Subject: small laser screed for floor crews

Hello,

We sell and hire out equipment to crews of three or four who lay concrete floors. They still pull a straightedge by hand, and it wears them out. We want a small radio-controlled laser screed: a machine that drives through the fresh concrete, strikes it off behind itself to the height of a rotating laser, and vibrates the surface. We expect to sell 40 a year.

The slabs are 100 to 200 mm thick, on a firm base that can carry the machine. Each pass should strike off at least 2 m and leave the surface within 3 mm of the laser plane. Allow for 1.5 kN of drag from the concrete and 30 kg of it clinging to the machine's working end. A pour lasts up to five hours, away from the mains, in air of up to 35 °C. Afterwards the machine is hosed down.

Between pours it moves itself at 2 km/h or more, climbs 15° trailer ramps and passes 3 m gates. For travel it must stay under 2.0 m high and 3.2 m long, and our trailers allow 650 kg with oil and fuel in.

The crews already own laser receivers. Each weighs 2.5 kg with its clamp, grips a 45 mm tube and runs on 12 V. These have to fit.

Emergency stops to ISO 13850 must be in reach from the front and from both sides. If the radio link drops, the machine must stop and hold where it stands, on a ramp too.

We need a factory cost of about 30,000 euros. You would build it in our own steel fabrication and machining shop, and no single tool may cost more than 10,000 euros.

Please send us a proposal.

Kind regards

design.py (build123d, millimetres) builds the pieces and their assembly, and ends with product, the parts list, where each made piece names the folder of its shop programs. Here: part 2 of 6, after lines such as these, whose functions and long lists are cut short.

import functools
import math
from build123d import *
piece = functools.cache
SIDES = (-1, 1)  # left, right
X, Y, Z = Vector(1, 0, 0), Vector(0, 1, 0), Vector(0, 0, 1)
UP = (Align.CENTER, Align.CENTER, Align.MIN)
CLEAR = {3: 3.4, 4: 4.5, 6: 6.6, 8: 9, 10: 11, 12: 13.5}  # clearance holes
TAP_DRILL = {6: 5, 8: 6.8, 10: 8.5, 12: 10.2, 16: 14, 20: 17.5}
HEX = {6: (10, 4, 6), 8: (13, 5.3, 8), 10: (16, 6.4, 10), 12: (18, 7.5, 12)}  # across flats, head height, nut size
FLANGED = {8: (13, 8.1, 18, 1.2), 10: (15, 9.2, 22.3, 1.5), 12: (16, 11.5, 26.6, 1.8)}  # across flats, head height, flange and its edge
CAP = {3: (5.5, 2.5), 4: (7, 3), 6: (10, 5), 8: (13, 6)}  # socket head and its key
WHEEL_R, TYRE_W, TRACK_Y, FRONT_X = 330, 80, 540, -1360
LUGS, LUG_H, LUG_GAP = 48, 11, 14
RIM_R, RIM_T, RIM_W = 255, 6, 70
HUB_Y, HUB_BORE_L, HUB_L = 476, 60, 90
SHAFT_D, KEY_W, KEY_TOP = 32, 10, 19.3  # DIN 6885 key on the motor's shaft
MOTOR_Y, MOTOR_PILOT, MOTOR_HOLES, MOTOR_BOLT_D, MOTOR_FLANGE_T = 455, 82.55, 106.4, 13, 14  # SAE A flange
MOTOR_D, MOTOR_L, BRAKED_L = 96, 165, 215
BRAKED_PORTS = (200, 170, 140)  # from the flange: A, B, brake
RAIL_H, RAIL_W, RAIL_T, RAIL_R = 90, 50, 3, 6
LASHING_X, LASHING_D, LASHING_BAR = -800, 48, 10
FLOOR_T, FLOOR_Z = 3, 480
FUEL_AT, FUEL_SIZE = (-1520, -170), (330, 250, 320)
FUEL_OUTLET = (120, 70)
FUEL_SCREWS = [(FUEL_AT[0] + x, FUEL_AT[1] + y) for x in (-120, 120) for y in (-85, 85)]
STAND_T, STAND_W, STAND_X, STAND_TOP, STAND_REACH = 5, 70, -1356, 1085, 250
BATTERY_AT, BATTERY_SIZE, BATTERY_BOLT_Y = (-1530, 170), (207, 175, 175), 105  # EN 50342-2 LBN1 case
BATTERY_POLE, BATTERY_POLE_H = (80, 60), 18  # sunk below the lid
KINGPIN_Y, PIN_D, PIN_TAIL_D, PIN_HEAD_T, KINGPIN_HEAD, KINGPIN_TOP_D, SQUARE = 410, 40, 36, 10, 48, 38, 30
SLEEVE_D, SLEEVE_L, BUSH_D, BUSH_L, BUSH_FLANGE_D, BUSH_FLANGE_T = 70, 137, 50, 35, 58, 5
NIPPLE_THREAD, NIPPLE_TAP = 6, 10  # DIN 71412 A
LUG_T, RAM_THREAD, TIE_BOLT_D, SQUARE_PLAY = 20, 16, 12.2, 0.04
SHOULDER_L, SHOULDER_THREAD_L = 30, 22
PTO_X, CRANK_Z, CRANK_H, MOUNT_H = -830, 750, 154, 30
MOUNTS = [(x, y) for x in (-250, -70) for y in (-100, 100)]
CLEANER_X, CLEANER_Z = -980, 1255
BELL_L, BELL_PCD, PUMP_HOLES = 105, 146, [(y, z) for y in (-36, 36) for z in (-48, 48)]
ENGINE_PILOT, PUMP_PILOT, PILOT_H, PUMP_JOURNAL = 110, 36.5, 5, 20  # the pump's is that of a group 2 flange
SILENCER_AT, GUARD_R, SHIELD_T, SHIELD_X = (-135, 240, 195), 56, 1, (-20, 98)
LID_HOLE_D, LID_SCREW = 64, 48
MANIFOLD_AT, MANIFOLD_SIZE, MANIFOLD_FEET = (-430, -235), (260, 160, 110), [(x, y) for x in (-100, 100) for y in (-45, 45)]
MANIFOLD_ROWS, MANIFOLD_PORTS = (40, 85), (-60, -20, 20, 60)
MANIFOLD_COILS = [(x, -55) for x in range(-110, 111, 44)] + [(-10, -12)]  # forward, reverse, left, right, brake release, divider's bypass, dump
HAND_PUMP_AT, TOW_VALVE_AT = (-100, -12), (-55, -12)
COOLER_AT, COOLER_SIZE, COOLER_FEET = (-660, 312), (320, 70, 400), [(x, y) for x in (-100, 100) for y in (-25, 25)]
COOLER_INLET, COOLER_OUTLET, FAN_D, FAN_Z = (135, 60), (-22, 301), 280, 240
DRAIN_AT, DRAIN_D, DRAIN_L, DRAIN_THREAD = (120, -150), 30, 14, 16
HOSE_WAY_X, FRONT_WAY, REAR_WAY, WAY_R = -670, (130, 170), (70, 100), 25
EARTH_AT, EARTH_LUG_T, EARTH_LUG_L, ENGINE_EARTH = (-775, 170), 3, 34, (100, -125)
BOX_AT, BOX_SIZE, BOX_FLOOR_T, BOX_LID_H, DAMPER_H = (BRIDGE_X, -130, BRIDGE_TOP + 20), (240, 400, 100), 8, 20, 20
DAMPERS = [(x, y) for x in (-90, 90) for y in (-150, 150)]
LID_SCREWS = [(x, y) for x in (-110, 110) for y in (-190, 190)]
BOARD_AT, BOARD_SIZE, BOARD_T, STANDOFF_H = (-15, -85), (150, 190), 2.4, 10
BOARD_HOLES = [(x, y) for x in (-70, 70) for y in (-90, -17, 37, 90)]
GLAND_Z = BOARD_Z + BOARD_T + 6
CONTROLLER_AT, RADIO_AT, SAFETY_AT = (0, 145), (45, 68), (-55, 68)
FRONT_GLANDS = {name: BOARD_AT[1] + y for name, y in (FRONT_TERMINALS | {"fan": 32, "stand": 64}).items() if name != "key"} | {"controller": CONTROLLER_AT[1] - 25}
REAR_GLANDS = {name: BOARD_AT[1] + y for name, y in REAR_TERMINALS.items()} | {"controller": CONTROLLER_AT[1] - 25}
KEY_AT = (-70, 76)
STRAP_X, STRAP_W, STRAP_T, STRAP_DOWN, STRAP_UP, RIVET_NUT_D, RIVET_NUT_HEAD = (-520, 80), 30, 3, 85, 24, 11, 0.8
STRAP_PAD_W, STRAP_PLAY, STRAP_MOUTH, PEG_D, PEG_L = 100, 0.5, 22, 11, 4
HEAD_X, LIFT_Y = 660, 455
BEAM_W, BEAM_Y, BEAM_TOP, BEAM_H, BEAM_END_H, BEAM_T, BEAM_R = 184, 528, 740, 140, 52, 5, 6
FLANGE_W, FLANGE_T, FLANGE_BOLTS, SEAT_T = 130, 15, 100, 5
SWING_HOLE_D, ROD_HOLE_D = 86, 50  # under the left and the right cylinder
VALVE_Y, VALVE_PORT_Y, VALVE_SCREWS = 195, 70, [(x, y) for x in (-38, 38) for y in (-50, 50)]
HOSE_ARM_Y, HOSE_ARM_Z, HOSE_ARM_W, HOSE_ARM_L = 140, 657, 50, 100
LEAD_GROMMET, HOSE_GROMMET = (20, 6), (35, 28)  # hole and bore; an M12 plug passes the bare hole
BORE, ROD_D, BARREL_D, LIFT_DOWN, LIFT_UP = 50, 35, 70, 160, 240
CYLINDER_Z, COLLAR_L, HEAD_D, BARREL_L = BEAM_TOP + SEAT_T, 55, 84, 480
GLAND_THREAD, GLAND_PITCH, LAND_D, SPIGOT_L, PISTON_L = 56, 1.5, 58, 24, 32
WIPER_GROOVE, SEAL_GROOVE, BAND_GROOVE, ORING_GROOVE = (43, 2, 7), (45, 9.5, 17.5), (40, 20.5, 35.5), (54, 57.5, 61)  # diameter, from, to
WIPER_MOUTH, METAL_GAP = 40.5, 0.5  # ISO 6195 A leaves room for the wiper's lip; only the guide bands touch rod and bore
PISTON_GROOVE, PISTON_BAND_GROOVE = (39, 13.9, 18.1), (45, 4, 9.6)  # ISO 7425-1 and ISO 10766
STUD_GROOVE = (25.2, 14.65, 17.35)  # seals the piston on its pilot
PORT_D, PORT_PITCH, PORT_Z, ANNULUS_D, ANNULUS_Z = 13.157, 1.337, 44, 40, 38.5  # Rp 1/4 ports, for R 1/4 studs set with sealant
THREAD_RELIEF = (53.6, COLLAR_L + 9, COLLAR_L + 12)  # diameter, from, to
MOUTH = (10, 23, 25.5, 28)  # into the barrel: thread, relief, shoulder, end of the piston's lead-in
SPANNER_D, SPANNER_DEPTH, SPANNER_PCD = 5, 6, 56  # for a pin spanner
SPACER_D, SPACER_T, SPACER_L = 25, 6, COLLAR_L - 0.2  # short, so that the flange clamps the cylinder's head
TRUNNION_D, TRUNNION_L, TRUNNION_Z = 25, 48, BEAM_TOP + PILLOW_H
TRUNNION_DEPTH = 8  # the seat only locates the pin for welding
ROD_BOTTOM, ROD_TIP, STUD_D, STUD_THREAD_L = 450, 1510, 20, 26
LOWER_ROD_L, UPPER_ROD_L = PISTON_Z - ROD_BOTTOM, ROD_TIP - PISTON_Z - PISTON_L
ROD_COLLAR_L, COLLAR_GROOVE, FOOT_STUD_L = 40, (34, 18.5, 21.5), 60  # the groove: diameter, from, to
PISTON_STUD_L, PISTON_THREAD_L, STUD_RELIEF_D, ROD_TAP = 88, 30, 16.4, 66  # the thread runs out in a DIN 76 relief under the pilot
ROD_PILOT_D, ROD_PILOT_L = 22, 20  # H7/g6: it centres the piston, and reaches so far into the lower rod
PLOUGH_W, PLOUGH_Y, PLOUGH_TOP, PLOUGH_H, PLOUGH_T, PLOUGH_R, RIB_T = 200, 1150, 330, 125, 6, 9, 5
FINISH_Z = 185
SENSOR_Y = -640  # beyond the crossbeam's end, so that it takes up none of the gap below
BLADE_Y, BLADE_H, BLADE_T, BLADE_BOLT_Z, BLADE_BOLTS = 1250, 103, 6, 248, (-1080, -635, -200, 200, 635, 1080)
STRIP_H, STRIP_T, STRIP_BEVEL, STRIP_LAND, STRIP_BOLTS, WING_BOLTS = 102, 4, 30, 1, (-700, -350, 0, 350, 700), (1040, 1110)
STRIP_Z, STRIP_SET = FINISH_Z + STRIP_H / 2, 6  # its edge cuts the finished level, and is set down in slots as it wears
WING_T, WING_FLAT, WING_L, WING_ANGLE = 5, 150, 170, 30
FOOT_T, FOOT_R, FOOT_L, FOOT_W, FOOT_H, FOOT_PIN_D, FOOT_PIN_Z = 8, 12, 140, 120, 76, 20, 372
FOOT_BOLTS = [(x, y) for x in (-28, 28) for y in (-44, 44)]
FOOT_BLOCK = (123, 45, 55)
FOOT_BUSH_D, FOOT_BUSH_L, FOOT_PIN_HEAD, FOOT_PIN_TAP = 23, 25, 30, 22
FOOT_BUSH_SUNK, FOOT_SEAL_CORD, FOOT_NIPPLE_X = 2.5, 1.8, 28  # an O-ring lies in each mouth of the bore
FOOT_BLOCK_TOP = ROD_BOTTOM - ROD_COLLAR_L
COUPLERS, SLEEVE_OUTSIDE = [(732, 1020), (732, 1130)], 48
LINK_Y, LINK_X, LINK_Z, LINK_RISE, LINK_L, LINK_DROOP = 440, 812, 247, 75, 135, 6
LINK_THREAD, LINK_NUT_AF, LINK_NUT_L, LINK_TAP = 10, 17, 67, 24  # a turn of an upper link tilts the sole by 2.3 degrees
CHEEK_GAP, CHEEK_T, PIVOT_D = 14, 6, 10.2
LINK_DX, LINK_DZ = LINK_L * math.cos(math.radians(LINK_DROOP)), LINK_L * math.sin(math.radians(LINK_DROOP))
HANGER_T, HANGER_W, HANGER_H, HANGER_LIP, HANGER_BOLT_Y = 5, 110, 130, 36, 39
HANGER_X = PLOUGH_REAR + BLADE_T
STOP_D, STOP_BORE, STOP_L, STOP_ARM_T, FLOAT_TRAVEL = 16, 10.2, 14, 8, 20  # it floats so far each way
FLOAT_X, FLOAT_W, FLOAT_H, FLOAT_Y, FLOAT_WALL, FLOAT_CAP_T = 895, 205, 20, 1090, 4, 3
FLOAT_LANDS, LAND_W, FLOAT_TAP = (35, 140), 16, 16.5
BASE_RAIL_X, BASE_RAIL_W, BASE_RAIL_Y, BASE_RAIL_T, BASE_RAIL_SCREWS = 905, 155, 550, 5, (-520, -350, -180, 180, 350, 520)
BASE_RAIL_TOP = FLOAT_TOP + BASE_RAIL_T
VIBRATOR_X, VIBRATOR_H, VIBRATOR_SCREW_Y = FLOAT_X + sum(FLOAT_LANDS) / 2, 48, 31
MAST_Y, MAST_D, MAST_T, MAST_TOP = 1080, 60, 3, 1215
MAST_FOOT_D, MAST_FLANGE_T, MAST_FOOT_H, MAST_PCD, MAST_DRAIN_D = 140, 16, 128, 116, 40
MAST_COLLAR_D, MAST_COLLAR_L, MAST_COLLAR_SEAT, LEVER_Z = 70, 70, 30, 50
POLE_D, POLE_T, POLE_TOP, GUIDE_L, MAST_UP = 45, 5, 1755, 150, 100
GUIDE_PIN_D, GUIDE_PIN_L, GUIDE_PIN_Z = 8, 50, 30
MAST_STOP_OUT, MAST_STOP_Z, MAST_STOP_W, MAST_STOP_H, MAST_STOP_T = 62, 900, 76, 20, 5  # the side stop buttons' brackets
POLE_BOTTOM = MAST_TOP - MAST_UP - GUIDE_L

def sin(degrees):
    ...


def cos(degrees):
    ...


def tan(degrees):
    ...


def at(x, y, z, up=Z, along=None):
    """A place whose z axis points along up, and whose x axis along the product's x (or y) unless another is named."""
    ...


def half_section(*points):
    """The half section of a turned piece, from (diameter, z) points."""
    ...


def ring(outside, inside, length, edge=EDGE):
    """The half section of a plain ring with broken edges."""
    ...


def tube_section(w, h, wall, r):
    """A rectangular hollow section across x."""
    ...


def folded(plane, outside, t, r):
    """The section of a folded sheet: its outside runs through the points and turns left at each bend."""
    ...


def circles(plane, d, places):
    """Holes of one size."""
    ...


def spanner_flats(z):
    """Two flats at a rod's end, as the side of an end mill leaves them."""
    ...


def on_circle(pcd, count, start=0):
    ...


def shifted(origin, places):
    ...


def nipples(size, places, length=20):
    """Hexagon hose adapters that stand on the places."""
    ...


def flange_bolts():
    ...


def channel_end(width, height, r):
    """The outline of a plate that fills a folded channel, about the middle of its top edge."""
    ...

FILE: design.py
@piece
def make_hose_arm():
    with BuildPart() as arm:
        extrude(tube_section(HOSE_ARM_W, HOSE_ARM_W, RAIL_T, RAIL_R), amount=HOSE_ARM_L, dir=X)
    return arm.part


def cylinder_plate(bore):
    with BuildSketch() as outline:
        RectangleRounded(FLANGE_W, FLANGE_W, 12)
        Circle(bore / 2, mode=Mode.SUBTRACT)
        with Locations(*flange_bolts()):
            Circle(CLEAR[12] / 2, mode=Mode.SUBTRACT)
    return outline.sketch


@piece
def make_cylinder_seat():
    with BuildPart() as seat:
        extrude(cylinder_plate(ROD_HOLE_D), amount=SEAT_T)
    return seat.part


@piece
def make_cylinder_flange():
    with BuildPart() as flange:
        extrude(cylinder_plate(BARREL_D + 0.6), amount=FLANGE_T)
        with Locations((0, FLANGE_W / 2 + 2)):  # a spanner reaches the lower hose's nut here
            Hole(20)
    return flange.part


@piece
def make_flange_spacer():
    with BuildPart() as spacer:
        revolve(ring(SPACER_D, SPACER_D - 2 * SPACER_T, SPACER_L), axis=Axis.Z)
    return spacer.part


@piece
def make_barrel():
    start, _, shoulder, lead_in = MOUTH
    mouth = [(BARREL_D - 1, 0), (LAND_D + 1.5, 0), (LAND_D, 1.5), (LAND_D, start), (GLAND_THREAD, start), (GLAND_THREAD, shoulder), (BORE + 2, shoulder), (BORE, lead_in)]
    with BuildPart() as barrel:
        revolve(half_section((BARREL_D, 0.5), *mouth, *[(d, BARREL_L - z) for d, z in reversed(mouth)], (BARREL_D, BARREL_L - 0.5)), axis=Axis.Z)
    return barrel.part


def gland_section(outside):
    """Both ends of a cylinder: the collar stands on z = 0, and the spigot above it screws into the barrel."""
    bore, end, land = ROD_D + METAL_GAP, COLLAR_L + SPIGOT_L, LAND_D - 0.1
    (wiper, w0, w1), (groove, g0, g1), (relief, r0, r1) = WIPER_GROOVE, ORING_GROOVE, THREAD_RELIEF
    inner_grooves = [p for d, z0, z1 in (BAND_GROOVE, SEAL_GROOVE) for p in ((bore, z1), (d, z1), (d, z0), (bore, z0))]
    return half_section((WIPER_MOUTH + 1, 0), (outside - 4, 0), (outside, 2), (outside, COLLAR_L - 0.5), (outside - 1, COLLAR_L),
                        (land, COLLAR_L), (land, g0), (groove, g0), (groove, g1), (land, g1),
                        (land, r0), (relief, r0), (relief, r1), (GLAND_THREAD, r1), (GLAND_THREAD, end - 1), (GLAND_THREAD - 2, end),
                        (ANNULUS_D, end), (ANNULUS_D, ANNULUS_Z), (bore, ANNULUS_Z - 1), *inner_grooves,
                        (bore, w1), (wiper, w1), (wiper, w0), (WIPER_MOUTH, w0), (WIPER_MOUTH, 0.5))


@piece
def make_gland():
    with BuildPart() as gland:
        revolve(gland_section(BARREL_D), axis=Axis.Z)
        extrude(circles(Plane.XZ, PORT_D, [(0, PORT_Z)]), amount=-BARREL_D, mode=Mode.SUBTRACT)
        with Locations(*[at(x, y, 0, -Z) for x, y in on_circle(SPANNER_PCD, 2)]):
            Hole(SPANNER_D / 2, SPANNER_DEPTH)
    return gland.part


@piece
def make_cylinder_head():
    with BuildPart() as head:
        revolve(gland_section(HEAD_D), axis=Axis.Z)
        extrude(circles(Plane.XZ, PORT_D, [(0, PORT_Z)]), amount=-HEAD_D, mode=Mode.SUBTRACT)
        with Locations(*[at(s * HEAD_D / 2, 0, TRUNNION_Z - CYLINDER_Z, X * s) for s in SIDES]):
            Hole(TRUNNION_D / 2, TRUNNION_DEPTH)
    return head.part


@piece
def make_trunnion_pin():
    seat, journal = TRUNNION_D - 0.1, TRUNNION_D + 0.02  # the journal is m6, for the pillow block's ring
    with BuildPart() as pin:
        revolve(half_section((0, 0), (seat - 2, 0), (seat, 1), (seat, TRUNNION_DEPTH + 4), (journal, TRUNNION_DEPTH + 5),
                             (journal, TRUNNION_L - 1), (journal - 2, TRUNNION_L), (0, TRUNNION_L)), axis=Axis.Z)
    return pin.part


@piece
def make_piston():
    d, bore, (band, b0, b1), (groove, z0, _) = BORE - METAL_GAP, ROD_PILOT_D, PISTON_BAND_GROOVE, PISTON_GROOVE
    half = [STUD_GROOVE[:2], (bore, STUD_GROOVE[1]), (bore, 0.5), (bore + 1, 0), (d - 2, 0), (d, 1), (d, b0), (band, b0), (band, b1), (d, b1), (d, z0), (groove, z0)]
    with BuildPart() as piston:
        revolve(half_section(*half, *[(dia, PISTON_L - z) for dia, z in reversed(half)]), axis=Axis.Z)
    return piston.part


@piece
def make_lower_rod():
    top, seat, floor = LOWER_ROD_L, LOWER_ROD_L - ROD_PILOT_L - 1, LOWER_ROD_L - ROD_TAP
    with BuildPart() as rod:
        revolve(half_section((0, -FOOT_STUD_L), (STUD_D - 3, -FOOT_STUD_L), (STUD_D, 1.5 - FOOT_STUD_L), (STUD_D, 0),
                             (ROD_D - 2, 0), (ROD_D, 3), (ROD_D, top - 0.5), (ROD_D - 1, top), (ROD_PILOT_D + 1, top),
                             (ROD_PILOT_D, top - 0.5), (ROD_PILOT_D, seat), (STUD_D, seat), (STUD_D, floor), (0, floor)), axis=Axis.Z)
        extrude(spanner_flats(0), amount=ROD_D, both=True, mode=Mode.SUBTRACT)
    return rod.part


@piece
def make_upper_rod():
    """About its shoulder, which clamps the piston."""
    end, relief, pilot, pilot_end = -PISTON_STUD_L, PISTON_THREAD_L - PISTON_STUD_L, ROD_PILOT_D - 0.03, -PISTON_L - ROD_PILOT_L
    with BuildPart() as rod:
        revolve(half_section((0, end), (STUD_D - 3, end), (STUD_D, end + 1.5), (STUD_D, relief), (STUD_RELIEF_D, relief), (STUD_RELIEF_D, pilot_end),
                             (STUD_D, pilot_end), (pilot, pilot_end + 2), (pilot, 0),
                             (ROD_D - 1, 0), (ROD_D, 0.5), (ROD_D, UPPER_ROD_L - 3), (ROD_D - 2, UPPER_ROD_L), (0, UPPER_ROD_L)), axis=Axis.Z)
        extrude(spanner_flats(UPPER_ROD_L), amount=ROD_D, both=True, mode=Mode.SUBTRACT)
    return rod.part


@piece
def make_rod_collar():
    with BuildPart() as collar:
        revolve(ring(ROD_D + 1, STUD_D + 0.5, ROD_COLLAR_L), axis=Axis.Z)
        d, z0, z1 = COLLAR_GROOVE
        revolve(half_section((d, z0), (ROD_D + 2, z0), (ROD_D + 2, z1), (d, z1)), axis=Axis.Z, mode=Mode.SUBTRACT)
    return collar.part


@piece
def make_foot_block():
    """About its pin."""
    top = FOOT_BLOCK_TOP - FOOT_PIN_Z
    with BuildPart() as block:
        with Locations((0, 0, top - FOOT_BLOCK[2] / 2)):
            Box(*FOOT_BLOCK)
        extrude(circles(Plane.YZ, FOOT_BUSH_D, [(0, 0)]), amount=FOOT_BLOCK[0], both=True, mode=Mode.SUBTRACT)
        Cylinder(STUD_D / 2, top, align=UP, mode=Mode.SUBTRACT)
        with Locations((FOOT_NIPPLE_X, 0, top)):  # feeds the room between the bushes
            CounterBoreHole(TAP_DRILL[NIPPLE_THREAD] / 2, NIPPLE_THREAD / 2, NIPPLE_TAP, top)
    return block.part


@piece
def make_foot_bracket():
    half, pin = FOOT_L / 2, FOOT_PIN_Z - PLOUGH_TOP
    with BuildPart() as bracket:
        extrude(folded(Plane.XZ, [(-half, FOOT_H), (-half, 0), (half, 0), (half, FOOT_H)], FOOT_T, FOOT_R), amount=FOOT_W / 2, both=True)
        fillet(bracket.edges().filter_by(Axis.X).group_by(Axis.Z)[-1], 8)
        extrude(circles(Plane.YZ, FOOT_PIN_D, [(0, pin)]), amount=FOOT_L, both=True, mode=Mode.SUBTRACT)
        extrude(circles(Plane.XY, CLEAR[10], FOOT_BOLTS), amount=FOOT_T, mode=Mode.SUBTRACT)
    return bracket.part


@piece
def make_foot_pin():
    d = FOOT_PIN_D - 0.04
    with BuildPart() as pin:
        revolve(half_section((0, -6), (FOOT_PIN_HEAD - 2, -6), (FOOT_PIN_HEAD, -5), (FOOT_PIN_HEAD, 0), (d, 0), (d, FOOT_L - 1), (d - 2, FOOT_L),
                             (8, FOOT_L), (8, FOOT_L - FOOT_PIN_TAP), (0, FOOT_L - FOOT_PIN_TAP)), axis=Axis.Z)
    return pin.part


# ---------------------------------------------------------------- plough, vibrating beam and masts


def hanger_bolts():
    return [s * LINK_Y + k * HANGER_BOLT_Y for s in SIDES for k in SIDES]


def strip_bolts():
    return [*STRIP_BOLTS, *(s * y for s in SIDES for y in WING_BOLTS)]


@piece
def make_plough():
    """About the middle of its top."""
    half = PLOUGH_W / 2
    top, front, rear = Plane.XY.offset(-PLOUGH_T), Plane.YZ.offset(-half), Plane.YZ.offset(half - PLOUGH_T)
    with BuildPart() as plough:
        extrude(folded(Plane.XZ, [(half, -PLOUGH_H), (half, 0), (-half, 0), (-half, -PLOUGH_H)], PLOUGH_T, PLOUGH_R), amount=PLOUGH_Y, both=True)
        for face, d, places in (
            (top, CLEAR[10], [p for s in SIDES for p in shifted((0, s * LIFT_Y), FOOT_BOLTS) + shifted((0, s * MAST_Y), on_circle(MAST_PCD, 4, 45))]),
            (top, CLEAR[8], shifted((-HEAD_X, 0), COUPLERS)),
            (top, CLEAR[6], [(0, SENSOR_Y + s * 40) for s in SIDES]),
            (top, MAST_DRAIN_D / 2, [(0, s * MAST_Y) for s in SIDES]),  # wash water leaves the masts here
            (front, CLEAR[10], [(y, STRIP_Z - PLOUGH_TOP) for y in strip_bolts()]),
            (rear, CLEAR[10], [(y, BLADE_BOLT_Z - PLOUGH_TOP) for y in (*BLADE_BOLTS, *hanger_bolts())]),
        ):
            extrude(circles(face, d, places), amount=PLOUGH_T, mode=Mode.SUBTRACT)
    return plough.part


@piece
def make_plough_rib():
    """Closes each end of the plough. One more backs each hanger, so that the vibrating beam cannot swing on the rear flange."""
    with BuildPart() as rib:
        extrude(channel_end(PLOUGH_W - 2 * PLOUGH_T, PLOUGH_H - PLOUGH_T, PLOUGH_R), amount=RIB_T)
    return rib.part


@piece
def make_blade():
    with BuildPart() as blade:
        with BuildSketch() as outline:
            Rectangle(2 * BLADE_Y, BLADE_H, align=(Align.CENTER, Align.MIN))
            fillet(outline.vertices().group_by(Axis.Y)[-1], 6)  # blunt corners
            with Locations(*[(y, BLADE_BOLT_Z - FINISH_Z) for y in (*BLADE_BOLTS, *hanger_bolts())]):  # slots set the edge straight
                SlotCenterToCenter(24, CLEAR[10], rotation=90, mode=Mode.SUBTRACT)
        extrude(amount=BLADE_T)
    return blade.part


@piece
def make_wear_strip():
    with BuildPart() as strip:
        with BuildSketch(Plane.YZ):
            Polygon((-STRIP_H / 2, 0), (STRIP_H / 2, 0), (STRIP_H / 2, STRIP_T), ((STRIP_T - STRIP_LAND) / tan(STRIP_BEVEL) - STRIP_H / 2, STRIP_T),
                    (-STRIP_H / 2, STRIP_LAND), align=None)
        extrude(amount=PLOUGH_Y, both=True)
        with BuildSketch():
            with Locations(*[(y, STRIP_SET / 3) for y in strip_bolts()]):
                SlotCenterToCenter(STRIP_SET + 2, CLEAR[10], rotation=90)
        extrude(amount=STRIP_T, mode=Mode.SUBTRACT)
    return strip.part


@piece
def make_wing():
    """The right one, about its bend on the wear strip's face."""
    with BuildPart() as wing:
        extrude(folded(Plane.XY, [(0, -WING_FLAT), (0, 0), (-WING_L * sin(WING_ANGLE), WING_L * cos(WING_ANGLE))], WING_T, 8), amount=STRIP_H / 2, both=True)
        fillet(wing.edges().filter_by(lambda e: math.isclose(e.length, WING_T)).group_by(Axis.Y)[-1], 6)  # blunt corners
        extrude(circles(Plane.YZ, CLEAR[10], [(y - PLOUGH_Y - 15, 0) for y in WING_BOLTS]), amount=-WING_T, mode=Mode.SUBTRACT)
    return wing.part


@piece
def make_hanger():
    """Hooks over the plough's rear edge, about the height of its top."""
    with BuildPart() as hanger:
        extrude(folded(Plane.XZ, [(HANGER_T, HANGER_T - HANGER_H), (HANGER_T, HANGER_T), (HANGER_T - HANGER_LIP, HANGER_T)], HANGER_T, 6), amount=HANGER_W / 2, both=True)
        fillet(hanger.edges().filter_by(Axis.X).group_by(Axis.Z)[0], 10)
        extrude(circles(Plane.YZ, CLEAR[10], [(s * HANGER_BOLT_Y, BLADE_BOLT_Z - PLOUGH_TOP) for s in SIDES]), amount=HANGER_T, mode=Mode.SUBTRACT)
    return hanger.part


@piece
def make_hanger_cheek():
    root = HANGER_X + HANGER_T - LINK_X
    with BuildPart() as cheek:  # about the lower pivot
        with BuildSketch() as outline:
            Polygon((root, -34), (22, -20), (22, LINK_RISE + 17), (-12, LINK_RISE + 17), (root, LINK_RISE), align=None)
            fillet(outline.vertices().filter_by(lambda v: v.X > -20), 12)
        extrude(amount=CHEEK_T)
        with Locations((0, 0), (0, LINK_RISE)):
            Hole(PIVOT_D / 2)
    return cheek.part


@piece
def make_upright():
    foot = BASE_RAIL_TOP - (LINK_Z - LINK_DZ)
    with BuildPart() as upright:  # about the lower pivot
        with BuildSketch() as outline:
            Polygon((-18, foot), (48, foot), (16, LINK_RISE + 17), (-18, LINK_RISE + 17), align=None)
            fillet(outline.vertices().group_by(Axis.Y)[-1], 12)
        extrude(amount=CHEEK_T)
        with Locations((0, 0), (0, LINK_RISE)):
            Hole(PIVOT_D / 2)
    return upright.part


@piece
def make_link():
    """A turnbuckle between two rod ends: right-hand toward the plough, left-hand toward the beam."""
    with BuildPart() as link:
        with BuildSketch():
            RegularPolygon(LINK_NUT_AF / 2, 6, major_radius=False)
        extrude(amount=LINK_NUT_L / 2, both=True)
        Hole(TAP_DRILL[LINK_THREAD] / 2)
        with Locations(*[at(0, 0, s * LINK_NUT_L / 2, Z * s) for s in SIDES]):
            Hole(LINK_THREAD / 2, LINK_TAP)
    return link.part


@piece
def make_stop_arm():
    low, high, foot = STOP_D / 2 + FLOAT_TRAVEL, LINK_RISE - STOP_D / 2 - FLOAT_TRAVEL, BASE_RAIL_TOP - LINK_Z
    with BuildPart() as arm:  # about the lower stop; its tongue lies midway between the two
        with BuildSketch() as outline:
            Polygon((-18, low), (24, low), (94, foot), (120, foot), (120, foot + 5), (36, high), (-18, high), align=None)
            fillet(outline.vertices().filter_by(lambda v: v.X < 40), 6)
        extrude(amount=STOP_ARM_T)
    return arm.part


@piece
def make_stop_sleeve():
    with BuildPart() as sleeve:
        revolve(ring(STOP_D, STOP_BORE, STOP_L), axis=Axis.Z)
    return sleeve.part


def float_screws():
    return [(x, y) for x in FLOAT_LANDS for y in (*BASE_RAIL_SCREWS, -VIBRATOR_SCREW_Y, VIBRATOR_SCREW_Y)]


@piece
def make_base_rail():
    """About the vibrating beam's front edge."""
    with BuildPart() as rail:
        with BuildSketch():
            with Locations((BASE_RAIL_X - FLOAT_X + BASE_RAIL_W / 2, 0)):
                RectangleRounded(BASE_RAIL_W, 2 * BASE_RAIL_Y, 20)
            with Locations(*float_screws()):
                Circle(CLEAR[8] / 2, mode=Mode.SUBTRACT)
        extrude(amount=BASE_RAIL_T)
    return rail.part


def float_outline():
    return [(0, 12), (16, 0), (FLOAT_W - 2, 0), (FLOAT_W, 2), (FLOAT_W, FLOAT_H - 2), (FLOAT_W - 2, FLOAT_H), (2, FLOAT_H), (0, FLOAT_H - 2)]


def float_voids():
    """Hollows beside the two lands that take the screws."""
    (a, b), middle, land, w = FLOAT_LANDS, sum(FLOAT_LANDS) / 2, LAND_W / 2, FLOAT_WALL
    spans = [(15, a - land), (a + land, middle - w / 2), (middle + w / 2, b - land), (b + land, FLOAT_W - w)]
    return [[(x0 + 2, w), (x1 - 2, w), (x1, w + 2), (x1, FLOAT_H - w - 2), (x1 - 2, FLOAT_H - w), (x0 + 2, FLOAT_H - w), (x0, FLOAT_H - w - 2), (x0, w + 2)] for x0, x1 in spans]


@piece
def make_vibrating_beam():
    with BuildPart() as beam:
        with BuildSketch(Plane.XZ):
            Polygon(*float_outline(), align=None)
            for void in float_voids():
                Polygon(*void, align=None, mode=Mode.SUBTRACT)
        extrude(amount=FLOAT_Y, both=True)
        with Locations(*[(x, y, FLOAT_H) for x, y in float_screws()]):
            Hole(4, FLOAT_TAP)
    return beam.part


@piece
def make_beam_cap():
    with BuildPart() as cap:
        with BuildSketch():
            Polygon(*float_outline(), align=None)
        extrude(amount=FLOAT_CAP_T)
    return cap.part


@piece
def make_mast_foot():
    with BuildPart() as foot:
        revolve(half_section((MAST_DRAIN_D, 0), (MAST_FOOT_D, 0), (MAST_FOOT_D, MAST_FLANGE_T - 2), (MAST_FOOT_D - 4, MAST_FLANGE_T),
                             (92, MAST_FLANGE_T), (82, MAST_FOOT_H - 14), (70, MAST_FOOT_H),
                             (MAST_D + 2, MAST_FOOT_H), (MAST_D + 0.2, MAST_FOOT_H - 1), (MAST_D + 0.2, MAST_FLANGE_T), (MAST_DRAIN_D, MAST_FLANGE_T)), axis=Axis.Z)
        extrude(circles(Plane.XY, CLEAR[10], on_circle(MAST_PCD, 4, 45)), amount=MAST_FLANGE_T, mode=Mode.SUBTRACT)
    return foot.part


@piece
def make_mast():
    with BuildPart() as mast:
        Cylinder(MAST_D / 2, MAST_TOP - PLOUGH_TOP - MAST_FLANGE_T, align=UP)
        Hole(MAST_D / 2 - MAST_T)
    return mast.part


@piece
def make_mast_collar():
    with BuildPart() as collar:
        revolve(half_section((MAST_D + 1.2, 0), (MAST_COLLAR_D - 3, 0), (MAST_COLLAR_D, 3), (MAST_COLLAR_D, MAST_COLLAR_L - 2),
                             (MAST_COLLAR_D - 4, MAST_COLLAR_L), (POLE_D + 1.4, MAST_COLLAR_L),
                             (POLE_D + 0.4, MAST_COLLAR_L - 0.5), (POLE_D + 0.4, MAST_COLLAR_SEAT), (MAST_D + 0.2, MAST_COLLAR_SEAT), (MAST_D + 0.2, 0.5)), axis=Axis.Z)
        extrude(circles(Plane.YZ, 8, [(0, LEVER_Z)]), amount=-MAST_COLLAR_D, mode=Mode.SUBTRACT)
    return collar.part


@piece
def make_stop_bracket():
    """About the mast, with the button on the +y side."""
    with BuildPart() as bracket:
        Cylinder(MAST_COLLAR_D / 2, MAST_STOP_H, align=UP)
        with BuildSketch(Plane.XY.offset(MAST_STOP_H)):
            with Locations((0, MAST_STOP_OUT / 2)):
                SlotCenterToCenter(MAST_STOP_OUT, MAST_STOP_W, rotation=90)
        extrude(amount=-MAST_STOP_T)
        Hole(MAST_D / 2 + 0.1)
        extrude(circles(Plane.XY.offset(MAST_STOP_H), 22.3, [(0, MAST_STOP_OUT)]), amount=-MAST_STOP_T, mode=Mode.SUBTRACT)
    return bracket.part


@piece
def make_pole():
    with BuildPart() as pole:
        Cylinder(POLE_D / 2, POLE_TOP - POLE_BOTTOM, align=UP)
        Hole(POLE_D / 2 - POLE_T)
        extrude(circles(Plane.YZ, GUIDE_PIN_D, [(0, GUIDE_PIN_Z)]), amount=POLE_D, both=True, mode=Mode.SUBTRACT)
    return pole.part


@piece
def make_pole_guide():
    with BuildPart() as guide:
        revolve(ring(MAST_D - 2 * MAST_T - 0.4, POLE_D + 0.15, GUIDE_L, 0.8), axis=Axis.Z)
        extrude(circles(Plane.YZ, GUIDE_PIN_D, [(0, GUIDE_PIN_Z)]), amount=POLE_D, both=True, mode=Mode.SUBTRACT)
    return guide.part

# ---------------------------------------------------------------- standard parts


@piece
def make_bolt(d, length):
    """ISO 4017"""
    with BuildPart() as bolt:
        with BuildSketch():
            RegularPolygon(HEX[d][0] / 2, 6, major_radius=False)
        extrude(amount=HEX[d][1])
        Cylinder(d / 2, length, align=(Align.CENTER, Align.CENTER, Align.MAX))
    return bolt.part


def flanged_hexagon(d, height):
    flats, _, flange, edge = FLANGED[d]
    with BuildPart() as head:
        with BuildSketch():
            RegularPolygon(flats / 2, 6, major_radius=False)
        extrude(amount=height)
        revolve(half_section((0, 0), (flange, 0), (flange, edge), (flats - 1, 2 * edge), (0, 2 * edge)), axis=Axis.Z)
    return head.part


@piece
def make_flange_bolt(d, length):
    """DIN 6921"""
    with BuildPart() as bolt:
        add(flanged_hexagon(d, FLANGED[d][1]))
        Cylinder(d / 2, length, align=(Align.CENTER, Align.CENTER, Align.MAX))
    return bolt.part


@piece
def make_flange_nut():
    """DIN 6923 M10"""
    with BuildPart() as nut:
        add(flanged_hexagon(10, 10))
        Hole(5)
    return nut.part


@piece
def make_screw(d, length):
    """ISO 4762"""
    with BuildPart() as screw:
        Cylinder(CAP[d][0] / 2, d, align=UP)
        Cylinder(d / 2, length, align=(Align.CENTER, Align.CENTER, Align.MAX))
        with BuildSketch(Plane.XY.offset(d)):
            RegularPolygon(CAP[d][1] / 2, 6, major_radius=False)
        extrude(amount=-0.55 * d, mode=Mode.SUBTRACT)
    return screw.part


@piece
def make_nut(d):
    """ISO 7040"""
    with BuildPart() as nut:
        with BuildSketch():
            RegularPolygon(HEX[d][0] / 2, 6, major_radius=False)
        extrude(amount=0.9 * d)
        Cylinder(0.46 * HEX[d][0], 1.2 * d, align=UP)
        Hole(d / 2)
    return nut.part


@piece
def make_jam_nut(d):
    """ISO 4035"""
    with BuildPart() as nut:
        with BuildSketch():
            RegularPolygon(HEX[d][0] / 2, 6, major_radius=False)
        extrude(amount=d / 2)
        Hole(d / 2)
    return nut.part


@piece
def make_dome_nut():
    """DIN 1587 M10"""
    with BuildPart() as nut:
        with BuildSketch():
            RegularPolygon(8, 6, major_radius=False)
        extrude(amount=8)
        Cylinder(7.6, 20, align=UP)
        fillet(nut.edges().group_by(Axis.Z)[-1], 7)
        Cylinder(5, 13, align=UP, mode=Mode.SUBTRACT)
    return nut.part


@piece
def make_ring(outside, inside, length):
    """Washers, wrapped bushes, seals and sleeves."""
    with BuildPart() as plain:
        Cylinder(outside / 2, length, align=UP)
        Hole(inside / 2)
    return plain.part


@piece
def make_o_ring(bore, cord):
    with BuildPart() as seal:
        Torus((bore + cord) / 2, cord / 2)
    return seal.part


@piece
def make_grommet(hole, bore, panel):
    """The panel lies between z = 0 and its thickness; the barb is pushed through it."""
    rim, barb = hole + max(4, hole // 5), hole + 1 + hole // 16
    with BuildPart() as grommet:
        revolve(half_section((bore + 1, -2), (hole - 1, -2), (barb, 0), (hole, 0), (hole, panel), (rim, panel), (rim - 1, panel + 2),
                             (bore + 1, panel + 2), (bore, panel), (bore, 0)), axis=Axis.Z)
    return grommet.part


@piece
def make_split_grommet():
    with BuildPart() as grommet:
        add(make_grommet(*LEAD_GROMMET, BEAM_T))
        Box(0.3, 2 * LEAD_GROMMET[0], 4 * BEAM_T, align=(Align.CENTER, Align.MIN, Align.CENTER), mode=Mode.SUBTRACT)
    return grommet.part


@piece
def make_edge_trim(length, width):
    """As it lies round an opening of the floor, whose underside is at z = 0."""
    with BuildPart() as trim:
        for reach, z, height, mode in ((8, -1.5, FLOOR_T + 3, Mode.ADD), (-1.5, -1.5, FLOOR_T + 3, Mode.SUBTRACT)):
            with BuildSketch(Plane.XY.offset(z)):
                RectangleRounded(length + 2 * reach, width + 2 * reach, WAY_R + reach)
            extrude(amount=height, mode=mode)
        with BuildSketch():
            Rectangle(2 * length, 2 * width)
            RectangleRounded(length, width, WAY_R, mode=Mode.SUBTRACT)
        extrude(amount=FLOOR_T, mode=Mode.SUBTRACT)
    return trim.part


@piece
def make_drain_plug():
    """DIN 908 M16 x 1.5"""
    with BuildPart() as plug:
        revolve(half_section((0, 3), (20, 3), (21, 2.5), (21, 0), (DRAIN_THREAD, 0), (DRAIN_THREAD, -11), (DRAIN_THREAD - 2, -12), (0, -12)), axis=Axis.Z)
        with BuildSketch(Plane.XY.offset(3)):
            RegularPolygon(4, 6, major_radius=False)
        extrude(amount=-7.5, mode=Mode.SUBTRACT)
    return plug.part

@piece
def make_u_cup(outside, inside, length):
    with BuildPart() as seal:
        revolve(half_section((inside, 0), (outside, 0), (outside, length), (outside - 2.5, length), (outside - 4, 3),
                             (inside + 4, 3), (inside + 2.5, length), (inside, length)), axis=Axis.Z)
    return seal.part


@piece
def make_flanged_bush():
    """The flange stands on z = 0."""
    with BuildPart() as bush:
        revolve(half_section((PIN_D + 1, BUSH_FLANGE_T), (BUSH_FLANGE_D, BUSH_FLANGE_T), (BUSH_FLANGE_D, 0), (BUSH_D, 0),
                             (BUSH_D, 1 - BUSH_L), (BUSH_D - 1, -BUSH_L), (PIN_D + 1, -BUSH_L),
                             (PIN_D, 0.5 - BUSH_L), (PIN_D, BUSH_FLANGE_T - 0.5)), axis=Axis.Z)
    return bush.part


@piece
def make_grease_nipple():
    """DIN 71412 A M6; its hexagon stands on z = 0."""
    with BuildPart() as nipple:
        revolve(half_section((2.5, -5.5), (NIPPLE_THREAD - 1.2, -5.5), (NIPPLE_THREAD, -4.9), (NIPPLE_THREAD, 3), (4.9, 4.4), (4.9, 5.8),
                             (6.5, 6.8), (6.5, 7.9), (3.2, 10.5), (0, 10.5), (0, 0), (2.5, 0)), axis=Axis.Z)
        with BuildSketch():
            RegularPolygon(3.5, 6, major_radius=False)
        extrude(amount=3)
    return nipple.part


@piece
def make_rivet_nut():
    with BuildPart() as nut:
        revolve(half_section((8, RIVET_NUT_HEAD), (15, RIVET_NUT_HEAD), (15, 0), (RIVET_NUT_D, 0), (RIVET_NUT_D, -15), (8, -15)), axis=Axis.Z)
    return nut.part


@piece
def make_shoulder_screw():
    """ISO 7379 20 x 30, M16"""
    tip = -SHOULDER_L - SHOULDER_THREAD_L
    with BuildPart() as screw:
        revolve(half_section((0, 14), (30, 14), (30, 0), (19.95, 0), (19.95, -SHOULDER_L), (RAM_THREAD, -SHOULDER_L), (RAM_THREAD, tip), (0, tip)), axis=Axis.Z)
        with BuildSketch(Plane.XY.offset(14)):
            RegularPolygon(5, 6, major_radius=False)
        extrude(amount=-8, mode=Mode.SUBTRACT)
    return screw.part


@piece
def make_wing_screw():
    """DIN 316 M8 x 16"""
    with BuildPart() as screw:
        revolve(half_section((0, -16), (8, -16), (8, 0), (16, 0), (12.5, 10), (0, 10)), axis=Axis.Z)
        with BuildSketch(Plane.XZ) as wings:
            Polygon((-5, 2), (5, 2), (21, 12), (16, 21), (3, 9), (-3, 9), (-16, 21), (-21, 12), align=None)
            fillet(wings.vertices().filter_by(lambda v: v.Y > 10), 4)
        extrude(amount=1.5, both=True)
    return screw.part


@piece
def make_hood_peg():
    """A pan head screw with a shoulder, which stands on z = 0."""
    with BuildPart() as peg:
        revolve(half_section((0, -14), (8, -14), (8, 0), (PEG_D, 0), (PEG_D, PEG_L), (18, PEG_L), (20, PEG_L + 1), (20, PEG_L + 4), (0, PEG_L + 4)), axis=Axis.Z)
        with Locations((0, 0, PEG_L + 4)):
            Box(20, 2, 4, mode=Mode.SUBTRACT)
    return peg.part


@piece
def make_earth_lug():
    with BuildPart() as lug:
        Cylinder(8, EARTH_LUG_T, align=UP)
        Box(16, 10, EARTH_LUG_T, align=(Align.MIN, Align.CENTER, Align.MIN))
        with Locations(at(14, 0, 5.5, X)):
            Cylinder(5, EARTH_LUG_L - 14, align=UP)
        Hole(4.2)
    return lug.part


@piece
def make_wiper():
    """About the gland's outer face, with its lip as it presses on the rod."""
    d, z0, z1 = WIPER_GROOVE
    with BuildPart() as wiper:
        revolve(half_section((ROD_D - 0.4, 0), (ROD_D + 2, 0), (WIPER_MOUTH - 1, z0), (d, z0), (d, z1), (ROD_D + 1.5, z1), (ROD_D + 1.5, 3)), axis=Axis.Z)
    return wiper.part


@piece
def make_guide_band(outside, inside, width):
    with BuildPart() as band:
        Cylinder(outside / 2, width, align=UP)
        Hole(inside / 2)
        Box(2, outside, width, align=(Align.CENTER, Align.MIN, Align.MIN), mode=Mode.SUBTRACT)
    return band.part


@piece
def make_clamping_lever():
    """M8 x 16; the stud's tip is at z = 0."""
    with BuildPart() as lever:
        revolve(half_section((0, 0), (7, 0), (8, 0.5), (8, 16), (13, 16), (13, 22), (18, 22), (17, 38), (0, 38)), axis=Axis.Z)
        with BuildSketch(Plane.XZ):
            Polygon((0, 27), (63, 40), (63, 47), (0, 37), align=None)
        extrude(amount=5, both=True)
    return lever.part


# ---------------------------------------------------------------- bought units


@piece
def make_tyre():
    root, half, bore = WHEEL_R - LUG_H, TYRE_W / 2, RIM_R + 0.1
    with BuildSketch(Plane.XZ) as section:
        with BuildLine():
            Polyline((WHEEL_R - 8, -half), (bore + 20, -half), (bore, -RIM_W / 2), (bore, RIM_W / 2), (bore + 20, half), (WHEEL_R - 8, half))
            ThreePointArc((WHEEL_R - 8, half), (WHEEL_R, 0), (WHEEL_R - 8, -half))
        make_face()
        with Locations(*[(WHEEL_R, s * 15) for s in SIDES]):
            Rectangle(2 * LUG_H, 8, mode=Mode.SUBTRACT)
    with BuildPart() as tyre:
        revolve(section.sketch, axis=Axis.Z)
        with PolarLocations(root + 10, LUGS, start_angle=180 / LUGS):
            Box(20, LUG_GAP, 30, mode=Mode.SUBTRACT)
        with PolarLocations(root + 4, LUGS):
            with Locations(*[(0, 0, s * (half - 6)) for s in SIDES]):
                Box(20, LUG_GAP, 36, mode=Mode.SUBTRACT)
    return tyre.part


def motor_case(length):
    """An orbital motor about its flange face; the shaft points along +z."""
    with BuildPart() as case:
        with BuildSketch() as flange:
            Polygon((-66, -12), (0, -54), (66, -12), (66, 12), (0, 54), (-66, 12), align=None)
            fillet(flange.vertices(), 12)
            with Locations(*on_circle(MOTOR_HOLES, 2)):
                Circle(CLEAR[12] / 2, mode=Mode.SUBTRACT)
        extrude(amount=-MOTOR_FLANGE_T)
        revolve(half_section((0, 8), (MOTOR_PILOT - 2, 8), (MOTOR_PILOT, 7), (MOTOR_PILOT, 0), (78, 0), (78, -50),
                             (MOTOR_D, -62), (MOTOR_D, 24 - length), (MOTOR_D - 4, 24 - length),
                             (MOTOR_D - 4, 3 - length), (MOTOR_D - 10, -length), (0, -length)), axis=Axis.Z)
        revolve(half_section((0, 8), (35.1, 8), (35.1, -10), (45.1, -10), (45.1, -70), (0, -70)), axis=Axis.Z, mode=Mode.SUBTRACT)
    return case.part


@piece
def make_front_motor():
    with BuildPart() as motor:
        add(motor_case(MOTOR_L))
        add(nipples(24, [at(0, s * 22, -MOTOR_L, -Z) for s in SIDES]))
    return motor.part


@piece
def make_rear_motor():
    with BuildPart() as motor:
        add(motor_case(BRAKED_L))
        add(nipples(22, [at(0, 4 - MOTOR_D / 2, -z, -Y) for z in BRAKED_PORTS], 24))
    return motor.part


@piece
def make_motor_shaft():
    seat = HUB_Y - MOTOR_Y
    end = seat + HUB_BORE_L - 1
    with BuildPart() as shaft:
        revolve(half_section((0, -69.9), (45, -69.9), (45, -10.1), (35, -10.1), (35, seat), (SHAFT_D - 0.02, seat), (SHAFT_D - 0.02, end - 1),
                             (SHAFT_D - 2, end), (12, end), (12, end - 28), (0, end - 28)), axis=Axis.Z)
        with Locations((KEY_TOP - 4.3, 0, seat + 6)):
            Box(8, KEY_W - 0.02, 45, align=UP)
    return shaft.part


@piece
def make_engine():
    """A V-twin, about the crankshaft at the power take-off face."""
    with BuildPart() as engine:
        with Locations((-145, 0, -CRANK_H)):
            Box(290, 260, 260, align=UP)
        fillet(engine.edges().filter_by(Axis.X).group_by(Axis.Z)[-1], 60)
        with Locations(at(-290, 0, 0, -X)):  # blower housing and its screen
            Cylinder(148, 45, align=UP)
            Cone(110, 80, 62, align=UP)
        for s in SIDES:
            with Locations(Pos(-160 + s * 15, 0, 0) * Rot(s * 45, 0, 0)):
                with Locations((0, 0, 90)):
                    Box(120, 95, 120, align=UP)
                with Locations(*[(0, 0, 150 + 12 * k) for k in range(4)]):  # cooling fins
                    Box(140, 120, 5)
                with Locations((0, 0, 195)):
                    Box(130, 105, 40, align=UP)
        with Locations((CLEANER_X - PTO_X, 0, 100)):  # carburettor and air cleaner bracket
            Box(130, 110, 200, align=UP)
            Box(70, 150, CLEANER_Z - CRANK_Z - 162, align=UP)
        with Locations(at(-290, -160, -70, X)):  # starter
            Cylinder(38, 165, align=UP)
        with Locations(at(-70, 130, -60, Y)):  # oil filter
            Cylinder(38, 70, align=UP)
        with Locations((-30, -140, 40)):  # harness plug
            Box(36, 24, 26)
        add(nipples(13, [at(-125, -160, -70, X), at(-240, -196, -70, -Y), at(-30, -130, -120, -Y), at(-240, 130, -60, Y), at(-215, 0, 250, -X), at(0, *ENGINE_EARTH, X)], 14))
        extrude(circles(Plane.YZ, ENGINE_PILOT + 0.05, [(0, 0)]), amount=-PILOT_H - 1, mode=Mode.SUBTRACT)
        revolve(at(0, 0, 0, -X) * half_section((0, 0), (35.1, 0), (35.1, 10), (45.1, 10), (45.1, 90), (0, 90)), axis=Axis.X, mode=Mode.SUBTRACT)  # main bearing
        extrude(circles(Plane.YZ, 8, on_circle(BELL_PCD, 4, 45)), amount=-20, mode=Mode.SUBTRACT)
        extrude(circles(Plane.XY.offset(-CRANK_H), 8, MOUNTS), amount=26, mode=Mode.SUBTRACT)
    return engine.part


def keyed_shaft(d, length, key, journal=35):
    """A shaft end along z, with its key and the journal behind it."""
    with BuildPart() as shaft:
        revolve(half_section((0, -89.9), (journal + 10, -89.9), (journal + 10, -10.1), (journal, -10.1), (journal, 0), (d, 0), (d, length - 1), (d - 2, length), (0, length)), axis=Axis.Z)
        with Locations((d / 2, 0, length - 32)):
            Box(key, key, 28, align=UP)
    return shaft.part


@piece
def make_crankshaft():
    with BuildPart() as shaft:
        add(keyed_shaft(25.4, 50, 6.35))
    return shaft.part


@piece
def make_pump_shaft():
    with BuildPart() as shaft:
        add(keyed_shaft(18, 42, 5, PUMP_JOURNAL))
    return shaft.part


@piece
def make_coupling():
    with BuildPart() as coupling:
        revolve(half_section((25.4, 14), (56, 14), (56, 36), (65, 36), (65, 76), (50, 76), (50, 96), (18, 96),
                             (18, BELL_L - 42), (0, BELL_L - 42), (0, 50), (25.4, 50)), axis=Axis.Z)
        with Locations((12.7, 0, 14)):
            Box(6.6, 6.35, 36, align=UP, mode=Mode.SUBTRACT)
        with Locations((9, 0, BELL_L - 42)):
            Box(5.2, 5, 40, align=UP, mode=Mode.SUBTRACT)
    return coupling.part


@piece
def make_silencer():
    """On the right, ahead of the hood, and blowing away from the tanks."""
    x, y, z = SILENCER_AT
    with BuildPart() as silencer:
        with Locations(at(x, y, z, X)):
            Cylinder(48, 180)
        fillet(silencer.edges().filter_by(GeomType.CIRCLE), 12)
        with Locations(*[at(x + k, y, z, X) for k in range(-72, 73, 18)]):  # wire guard
            Cylinder(GUARD_R, 4)
        with Locations(at(x - 45, y, z, (0, 1, -0.3))):  # tail pipe
            Cylinder(15, 95, align=UP)
        with Locations(at(-175, 235 * sin(45) + 25 * cos(45), 235 * cos(45) - 25 * sin(45), (0, 1, 1))):  # header from the cylinder
            Cylinder(17, 45, align=UP)
    return silencer.part


@piece
def make_heat_shield():
    """A cup over the silencer's guard, between it and the hood."""
    (start, end), d = SHIELD_X, 2 * GUARD_R
    with BuildPart() as shield:
        revolve(at(*SILENCER_AT, X) * half_section((d, start), (d + 2 * SHIELD_T, start), (d + 2 * SHIELD_T, end + SHIELD_T), (0, end + SHIELD_T), (0, end), (d, end)), axis=Axis(SILENCER_AT, X))
    return shield.part


@piece
def make_air_cleaner():
    """A cyclone cleaner that lies along y."""
    with BuildPart() as cleaner:
        revolve(at(0, 0, 0, Y) * half_section((0, -175), (110, -175), (134, -160), (134, -85), (124, -85), (124, -10),
                                              (132, -10), (132, 4), (124, 4), (124, 80), (132, 80), (132, 94), (124, 94),
                                              (124, 140), (100, 155), (56, 155), (56, 250), (22, 250), (22, 295), (0, 295)), axis=Axis.Y)
        revolve(Pos(0, -130, 0) * half_section((0, 40), (56, 40), (56, 82), (128, 82), (136, 100), (110, 128), (50, 140), (0, 140)),
                axis=Axis((0, -130, 0), Z))  # inlet and rain cap
        with Locations(*[at(x, -100, z, Y, (x, 0, z)) for x, z in on_circle(134, 3, 10)]):  # the end cover's clips
            Box(14, 14, 56)
        with Locations(*[at(x, -140, z, Y, (x, 0, z)) for x, z in on_circle(132, 12, 25) if z < 45]):  # and its ribs
            Box(8, 3, 36)
        with Locations(at(-20, -150, 0, (-0.35, -0.85, 0.4))):  # dust valve
            Cone(42, 20, 95, align=UP)
        with Locations(at(0, 205, 0, -Z)):  # outlet hose, down to the carburettor
            Cylinder(26, 110, align=UP)
        with Locations(at(0, 205, -110, (0, -1, -1))):
            Sphere(27)
            Cylinder(26, 190, align=UP)
        with Locations((0, 0, -62)):
            Box(60, 150, 20, align=UP)
        with Locations((0, 0, -362)):
            Box(130, 110, 157, align=UP, mode=Mode.SUBTRACT)
            Box(70, 150, 300, align=UP, mode=Mode.SUBTRACT)
    return cleaner.part


@piece
def make_bell_housing():
    with BuildPart() as bell:
        revolve(half_section((84, -PILOT_H), (ENGINE_PILOT - 2, -PILOT_H), (ENGINE_PILOT, 1 - PILOT_H), (ENGINE_PILOT, 0),
                             (170, 0), (170, 10), (104, 10), (96, BELL_L - 14), (84, BELL_L - 14)), axis=Axis.Z)
        with BuildSketch(Plane.XY.offset(BELL_L)):
            RectangleRounded(88, 114, 9)
            Circle(PUMP_PILOT / 2 + 0.02, mode=Mode.SUBTRACT)
            with Locations(*PUMP_HOLES):
                Circle(4, mode=Mode.SUBTRACT)
        extrude(amount=-14)
        Cylinder(36, BELL_L - PILOT_H - 1, align=UP, mode=Mode.SUBTRACT)
        extrude(circles(Plane.XY, CLEAR[8], on_circle(BELL_PCD, 4, 45)), amount=10, mode=Mode.SUBTRACT)
    return bell.part


@piece
def make_pump():
    """About its flange face; the body lies along +z."""
    with BuildPart() as pump:
        with BuildSketch():
            RectangleRounded(88, 114, 9)
            with Locations(*PUMP_HOLES):
                Circle(CLEAR[8] / 2, mode=Mode.SUBTRACT)
        extrude(amount=14)
        with BuildSketch():
            RectangleRounded(84, 78, 20)
        extrude(amount=105)
        with BuildSketch():
            RectangleRounded(72, 68, 18)
        extrude(amount=180)
        add(nipples(32, [at(42, 0, 65, X)]))
        add(nipples(22, [at(-42, 0, 65, -X), at(-36, 0, 145, -X)]))
        revolve(half_section((0, 0), (0, -PILOT_H), (PUMP_PILOT - 1, -PILOT_H), (PUMP_PILOT, 0.5 - PILOT_H), (PUMP_PILOT, 0)), axis=Axis.Z)
        bore = PUMP_JOURNAL + 0.1
        revolve(half_section((0, -PILOT_H), (bore, -PILOT_H), (bore, 10), (bore + 10, 10), (bore + 10, 90), (0, 90)), axis=Axis.Z, mode=Mode.SUBTRACT)
    return pump.part


def tank_fitting(top, top_h, stem, stem_l):
    """A flanged unit that hangs into the oil tank."""
    with BuildPart() as fitting:
        with BuildSketch():
            SlotCenterToCenter(2 * LID_SCREW, 24, rotation=90)
            Circle(40)
            with Locations(*[(0, s * LID_SCREW) for s in SIDES]):
                Circle(CLEAR[6] / 2, mode=Mode.SUBTRACT)
        extrude(amount=8)
        revolve(half_section((0, -stem_l), (stem - 4, -stem_l), (stem, 2 - stem_l), (stem, 0), (top, 0), (top, top_h - 6), (top - 12, top_h), (0, top_h)), axis=Axis.Z)
    return fitting.part


@piece
def make_return_filter():
    with BuildPart() as unit:
        add(tank_fitting(76, 70, LID_HOLE_D - 1, 170))
        add(nipples(27, [at(-35, 0, 36, -X)]))
    return unit.part


@piece
def make_breather():
    with BuildPart() as unit:
        add(tank_fitting(78, 58, LID_HOLE_D - 1, 90))
    return unit.part


@piece
def make_strainer():
    with BuildPart() as unit:
        add(tank_fitting(50, 60, LID_HOLE_D - 1, 235))
        add(nipples(32, [at(-18, 0, 32, -X)], 27))
    return unit.part


@piece
def make_manifold():
    x, y, z = MANIFOLD_SIZE
    with BuildPart() as manifold:
        Box(x, y, z, align=UP)
        chamfer(manifold.edges().filter_by(Axis.Z), 4)
        with Locations(*[(*coil, z) for coil in MANIFOLD_COILS]):
            Cylinder(18, 62, align=UP)
        revolve(Pos(*HAND_PUMP_AT, z) * half_section((0, 0), (32, 0), (32, 30), (12, 30), (12, 58), (36, 58), (36, 68), (28, 74), (0, 74)), axis=Axis((*HAND_PUMP_AT, 0), Z))
        revolve(Pos(*TOW_VALVE_AT, z) * half_section((0, 0), (22, 0), (22, 14), (10, 14), (10, 26), (30, 26), (30, 40), (0, 40)), axis=Axis((*TOW_VALVE_AT, 0), Z))
        with Locations((75, 24, z)):  # flow divider
            Box(90, 100, 55, align=UP)
        add(nipples(22, [at(s * x / 2, k, row, X * s) for s in SIDES for k in MANIFOLD_PORTS for row in MANIFOLD_ROWS if s > 0 or row == MANIFOLD_ROWS[0] or k < 0]))
        add(nipples(22, [at(k, 35, z) for k in (-100, -55, -10)]))
        extrude(circles(Plane.XY, 8, MANIFOLD_FEET), amount=18, mode=Mode.SUBTRACT)
    return manifold.part


@piece
def make_cooler():
    x, y, z = COOLER_SIZE
    with BuildPart() as cooler:
        Box(x, y, z, align=UP)
        with Locations(*[(k, y / 2, FAN_Z) for k in range(-140, 141, 20)]):  # fins
            Box(10, 12, FAN_D + 20, mode=Mode.SUBTRACT)
        with Locations(at(0, -y / 2, FAN_Z, -Y)):  # guarded fan and its motor
            Cylinder(FAN_D / 2, 30, align=UP)
            Cylinder(50, 60, align=UP)
        add(nipples(27, [at(COOLER_INLET[0], -y / 2, COOLER_INLET[1], -Y), at(x / 2, *COOLER_OUTLET, X)]))
        extrude(circles(Plane.XY, 8, COOLER_FEET), amount=18, mode=Mode.SUBTRACT)
    return cooler.part


def seam(plane, w, h, r):
    """The groove, 1 mm deep, where the two halves of a case meet."""
    with BuildSketch(plane) as band:
        Rectangle(w + 2, h + 2)
        RectangleRounded(w - 2, h - 2, r - 1, mode=Mode.SUBTRACT)
    return band.sketch


@piece
def make_lashing_eye():
    """A ring on a round foot."""
    with BuildPart() as eye:
        Cone(LASHING_D / 2 - 4, LASHING_D / 2 - 10, 10, align=UP)
        with Locations(at(0, 0, LASHING_D / 2 + 3, X)):
            Torus((LASHING_D - LASHING_BAR) / 2, LASHING_BAR / 2)
    return eye.part


@piece
def make_fuel_tank():
    x, y, z = FUEL_SIZE
    with BuildPart() as tank:
        Box(x, y, z, align=UP)
        fillet(tank.edges(), 22)
        revolve(Pos(50, -30, 0) * half_section((0, z), (78, z), (78, z + 55), (98, z + 55), (98, z + 76), (88, z + 82), (0, z + 82)), axis=Axis((50, -30, 0), Z))  # neck and cap
        with Locations(*[(a, b, z + 55) for a, b in shifted((50, -30), on_circle(102, 12))]):  # the cap's grip
            Cylinder(5, 27, align=UP, mode=Mode.SUBTRACT)
        with BuildSketch(*[Plane.YZ.offset(s * x / 2) for s in SIDES]):  # a stiffening bead in each end
            with Locations((0, z / 2)):
                RectangleRounded(50, z - 70, 12)
        extrude(amount=4, both=True, mode=Mode.SUBTRACT)
        add(nipples(14, [at(*FUEL_OUTLET, z)]))
        extrude(circles(Plane.XY, 8, shifted((-FUEL_AT[0], -FUEL_AT[1]), FUEL_SCREWS)), amount=14, mode=Mode.SUBTRACT)
    return tank.part


@piece
def make_battery():
    x, y, z = BATTERY_SIZE
    with BuildPart() as battery:
        Box(x, y, z, align=UP)
        fillet(battery.edges().filter_by(Axis.Z), 6)
        with Locations(*[(BATTERY_POLE[0], s * BATTERY_POLE[1], z - BATTERY_POLE_H) for s in SIDES]):
            Box(56, 60, BATTERY_POLE_H, align=UP, mode=Mode.SUBTRACT)
            Cone(9, 8, BATTERY_POLE_H, align=UP)
    return battery.part


def panel_switch(panel, head, body):
    """About the panel's face; head and body are (diameter, length)."""
    with BuildPart() as switch:
        revolve(half_section((0, head[1]), (head[0] - 8, head[1]), (head[0], head[1] - 5), (head[0], head[1] - 12),
                             (24, head[1] - 14), (24, 8), (30, 8), (30, 0), (22, 0), (22, -panel),
                             (body[0], -panel), (body[0], -panel - body[1]), (0, -panel - body[1])), axis=Axis.Z)
    return switch.part


@piece
def make_isolator_switch():
    with BuildPart() as switch:
        add(panel_switch(STAND_T, (44, 30), (22, 30)))
    return switch.part


@piece
def make_key_switch():
    with BuildPart() as switch:
        add(panel_switch(3, (26, 24), (22, 30)))
    return switch.part


@piece
def make_panel_nut():
    with BuildPart() as nut:
        with BuildSketch():
            RegularPolygon(13.5, 6, major_radius=False)
        extrude(amount=5)
        Hole(11)
    return nut.part


def device_screws(centre, spacing):
    return [(centre[0] + s * spacing / 2, centre[1]) for s in SIDES]


def box_screws():
    return [*device_screws(CONTROLLER_AT, 150), *device_screws(RADIO_AT, 88), *device_screws(SAFETY_AT, 76)]


@piece
def make_control_box():
    x, y, z = BOX_SIZE
    glands = [at(-x / 2, k, GLAND_Z, -X) for k in FRONT_GLANDS.values()] + [at(x / 2, k, GLAND_Z, X) for k in REAR_GLANDS.values()]
    with BuildPart() as box:
        with BuildSketch():
            RectangleRounded(x, y, 8)
        extrude(amount=z)
        with BuildSketch(Plane.XY.offset(BOX_FLOOR_T)):
            Rectangle(x - 6, y - 6)
            with Locations(*LID_SCREWS):
                RectangleRounded(17, 17, 3, mode=Mode.SUBTRACT)
        extrude(amount=z, mode=Mode.SUBTRACT)
        add(nipples(24, glands))
        with Locations(*glands):
            Cylinder(6.5, 44, mode=Mode.SUBTRACT)
        extrude(circles(Plane.XZ, 22.3, [KEY_AT]), amount=y, mode=Mode.SUBTRACT)
        extrude(circles(Plane.XY.offset(z), 4, LID_SCREWS), amount=-16, mode=Mode.SUBTRACT)
        with Locations(*[(x, y, BOX_FLOOR_T) for x, y in DAMPERS]):
            CounterBoreHole(CLEAR[6] / 2, 6, 2, BOX_FLOOR_T)
        extrude(circles(Plane.XY.offset(1), 4, box_screws()), amount=BOX_FLOOR_T, mode=Mode.SUBTRACT)
        extrude(circles(Plane.XY.offset(1), 3, shifted(BOARD_AT, BOARD_HOLES)), amount=BOX_FLOOR_T, mode=Mode.SUBTRACT)
    return box.part


@piece
def make_control_box_lid():
    x, y, _ = BOX_SIZE
    with BuildPart() as lid:
        with BuildSketch():
            RectangleRounded(x, y, 8)
        extrude(amount=BOX_LID_H)
        chamfer(lid.edges().group_by(Axis.Z)[-1], 2)
        with BuildSketch():
            Rectangle(x - 6, y - 6)
            with Locations(*LID_SCREWS):
                RectangleRounded(17, 17, 3, mode=Mode.SUBTRACT)
        extrude(amount=BOX_LID_H - 4, mode=Mode.SUBTRACT)
        with Locations(*LID_SCREWS):
            Hole(CLEAR[4] / 2)
    return lid.part


@piece
def make_device(length, width, height, spacing, d):
    """A sealed module with two ears along x, for screws of diameter d."""
    with BuildPart() as device:
        Box(length, width, height, align=UP)
        fillet(device.edges().filter_by(Axis.Z), 4)
        extrude(seam(Plane.XY.offset(height - 8), length, width, 4), amount=1, mode=Mode.SUBTRACT)  # the lid's
        Box(spacing + 3 * d, 4 * d, 4, align=UP)
        with Locations(*device_screws((0, 0), spacing)):
            Hole(CLEAR[d] / 2)
    return device.part


@piece
def make_standoff():
    with BuildPart() as standoff:
        with BuildSketch():
            RegularPolygon(2.75, 6, major_radius=False)
        extrude(amount=STANDOFF_H)
        Cylinder(1.5, 6, align=(Align.CENTER, Align.CENTER, Align.MAX))
        with Locations((0, 0, STANDOFF_H)):
            Hole(1.5, 7)
    return standoff.part


@piece
def make_valve_block():
    with BuildPart() as block:
        Box(100, 170, 28, align=UP)
        chamfer(block.edges().filter_by(Axis.Z), 3)
        add(nipples(19, [at(0, s * VALVE_PORT_Y, 28) for s in SIDES], 70))
        add(nipples(19, [at(-50, s * 20, 14, -X) for s in SIDES]))
        with Locations(*VALVE_SCREWS):
            Hole(CLEAR[8] / 2)
    return block.part


@piece
def make_valve_body():
    with BuildPart() as body:
        Cylinder(43, 80, align=UP)
        chamfer(body.edges().filter_by(GeomType.CIRCLE), 2)
    return body.part


@piece
def make_valve_gearcase():
    with BuildPart() as case:
        Cylinder(43, 47, align=UP)
        chamfer(case.edges().group_by(Axis.Z)[-1], 4)
    return case.part


@piece
def make_valve_motor():
    with BuildPart() as motor:
        Box(58, 58, 48, align=UP)
        fillet(motor.edges().filter_by(Axis.Z), 8)
        extrude(seam(Plane.XY.offset(38), 58, 58, 8), amount=1, mode=Mode.SUBTRACT)  # the end cap's
        with Locations(*[(s * 22, k * 22, 48) for s in SIDES for k in SIDES]):  # and its screws
            Cylinder(3, 2, align=UP)
        with Locations(at(-29, 0, 28, -X)):
            Cylinder(10, 50, align=UP)  # M12 plug
    return motor.part
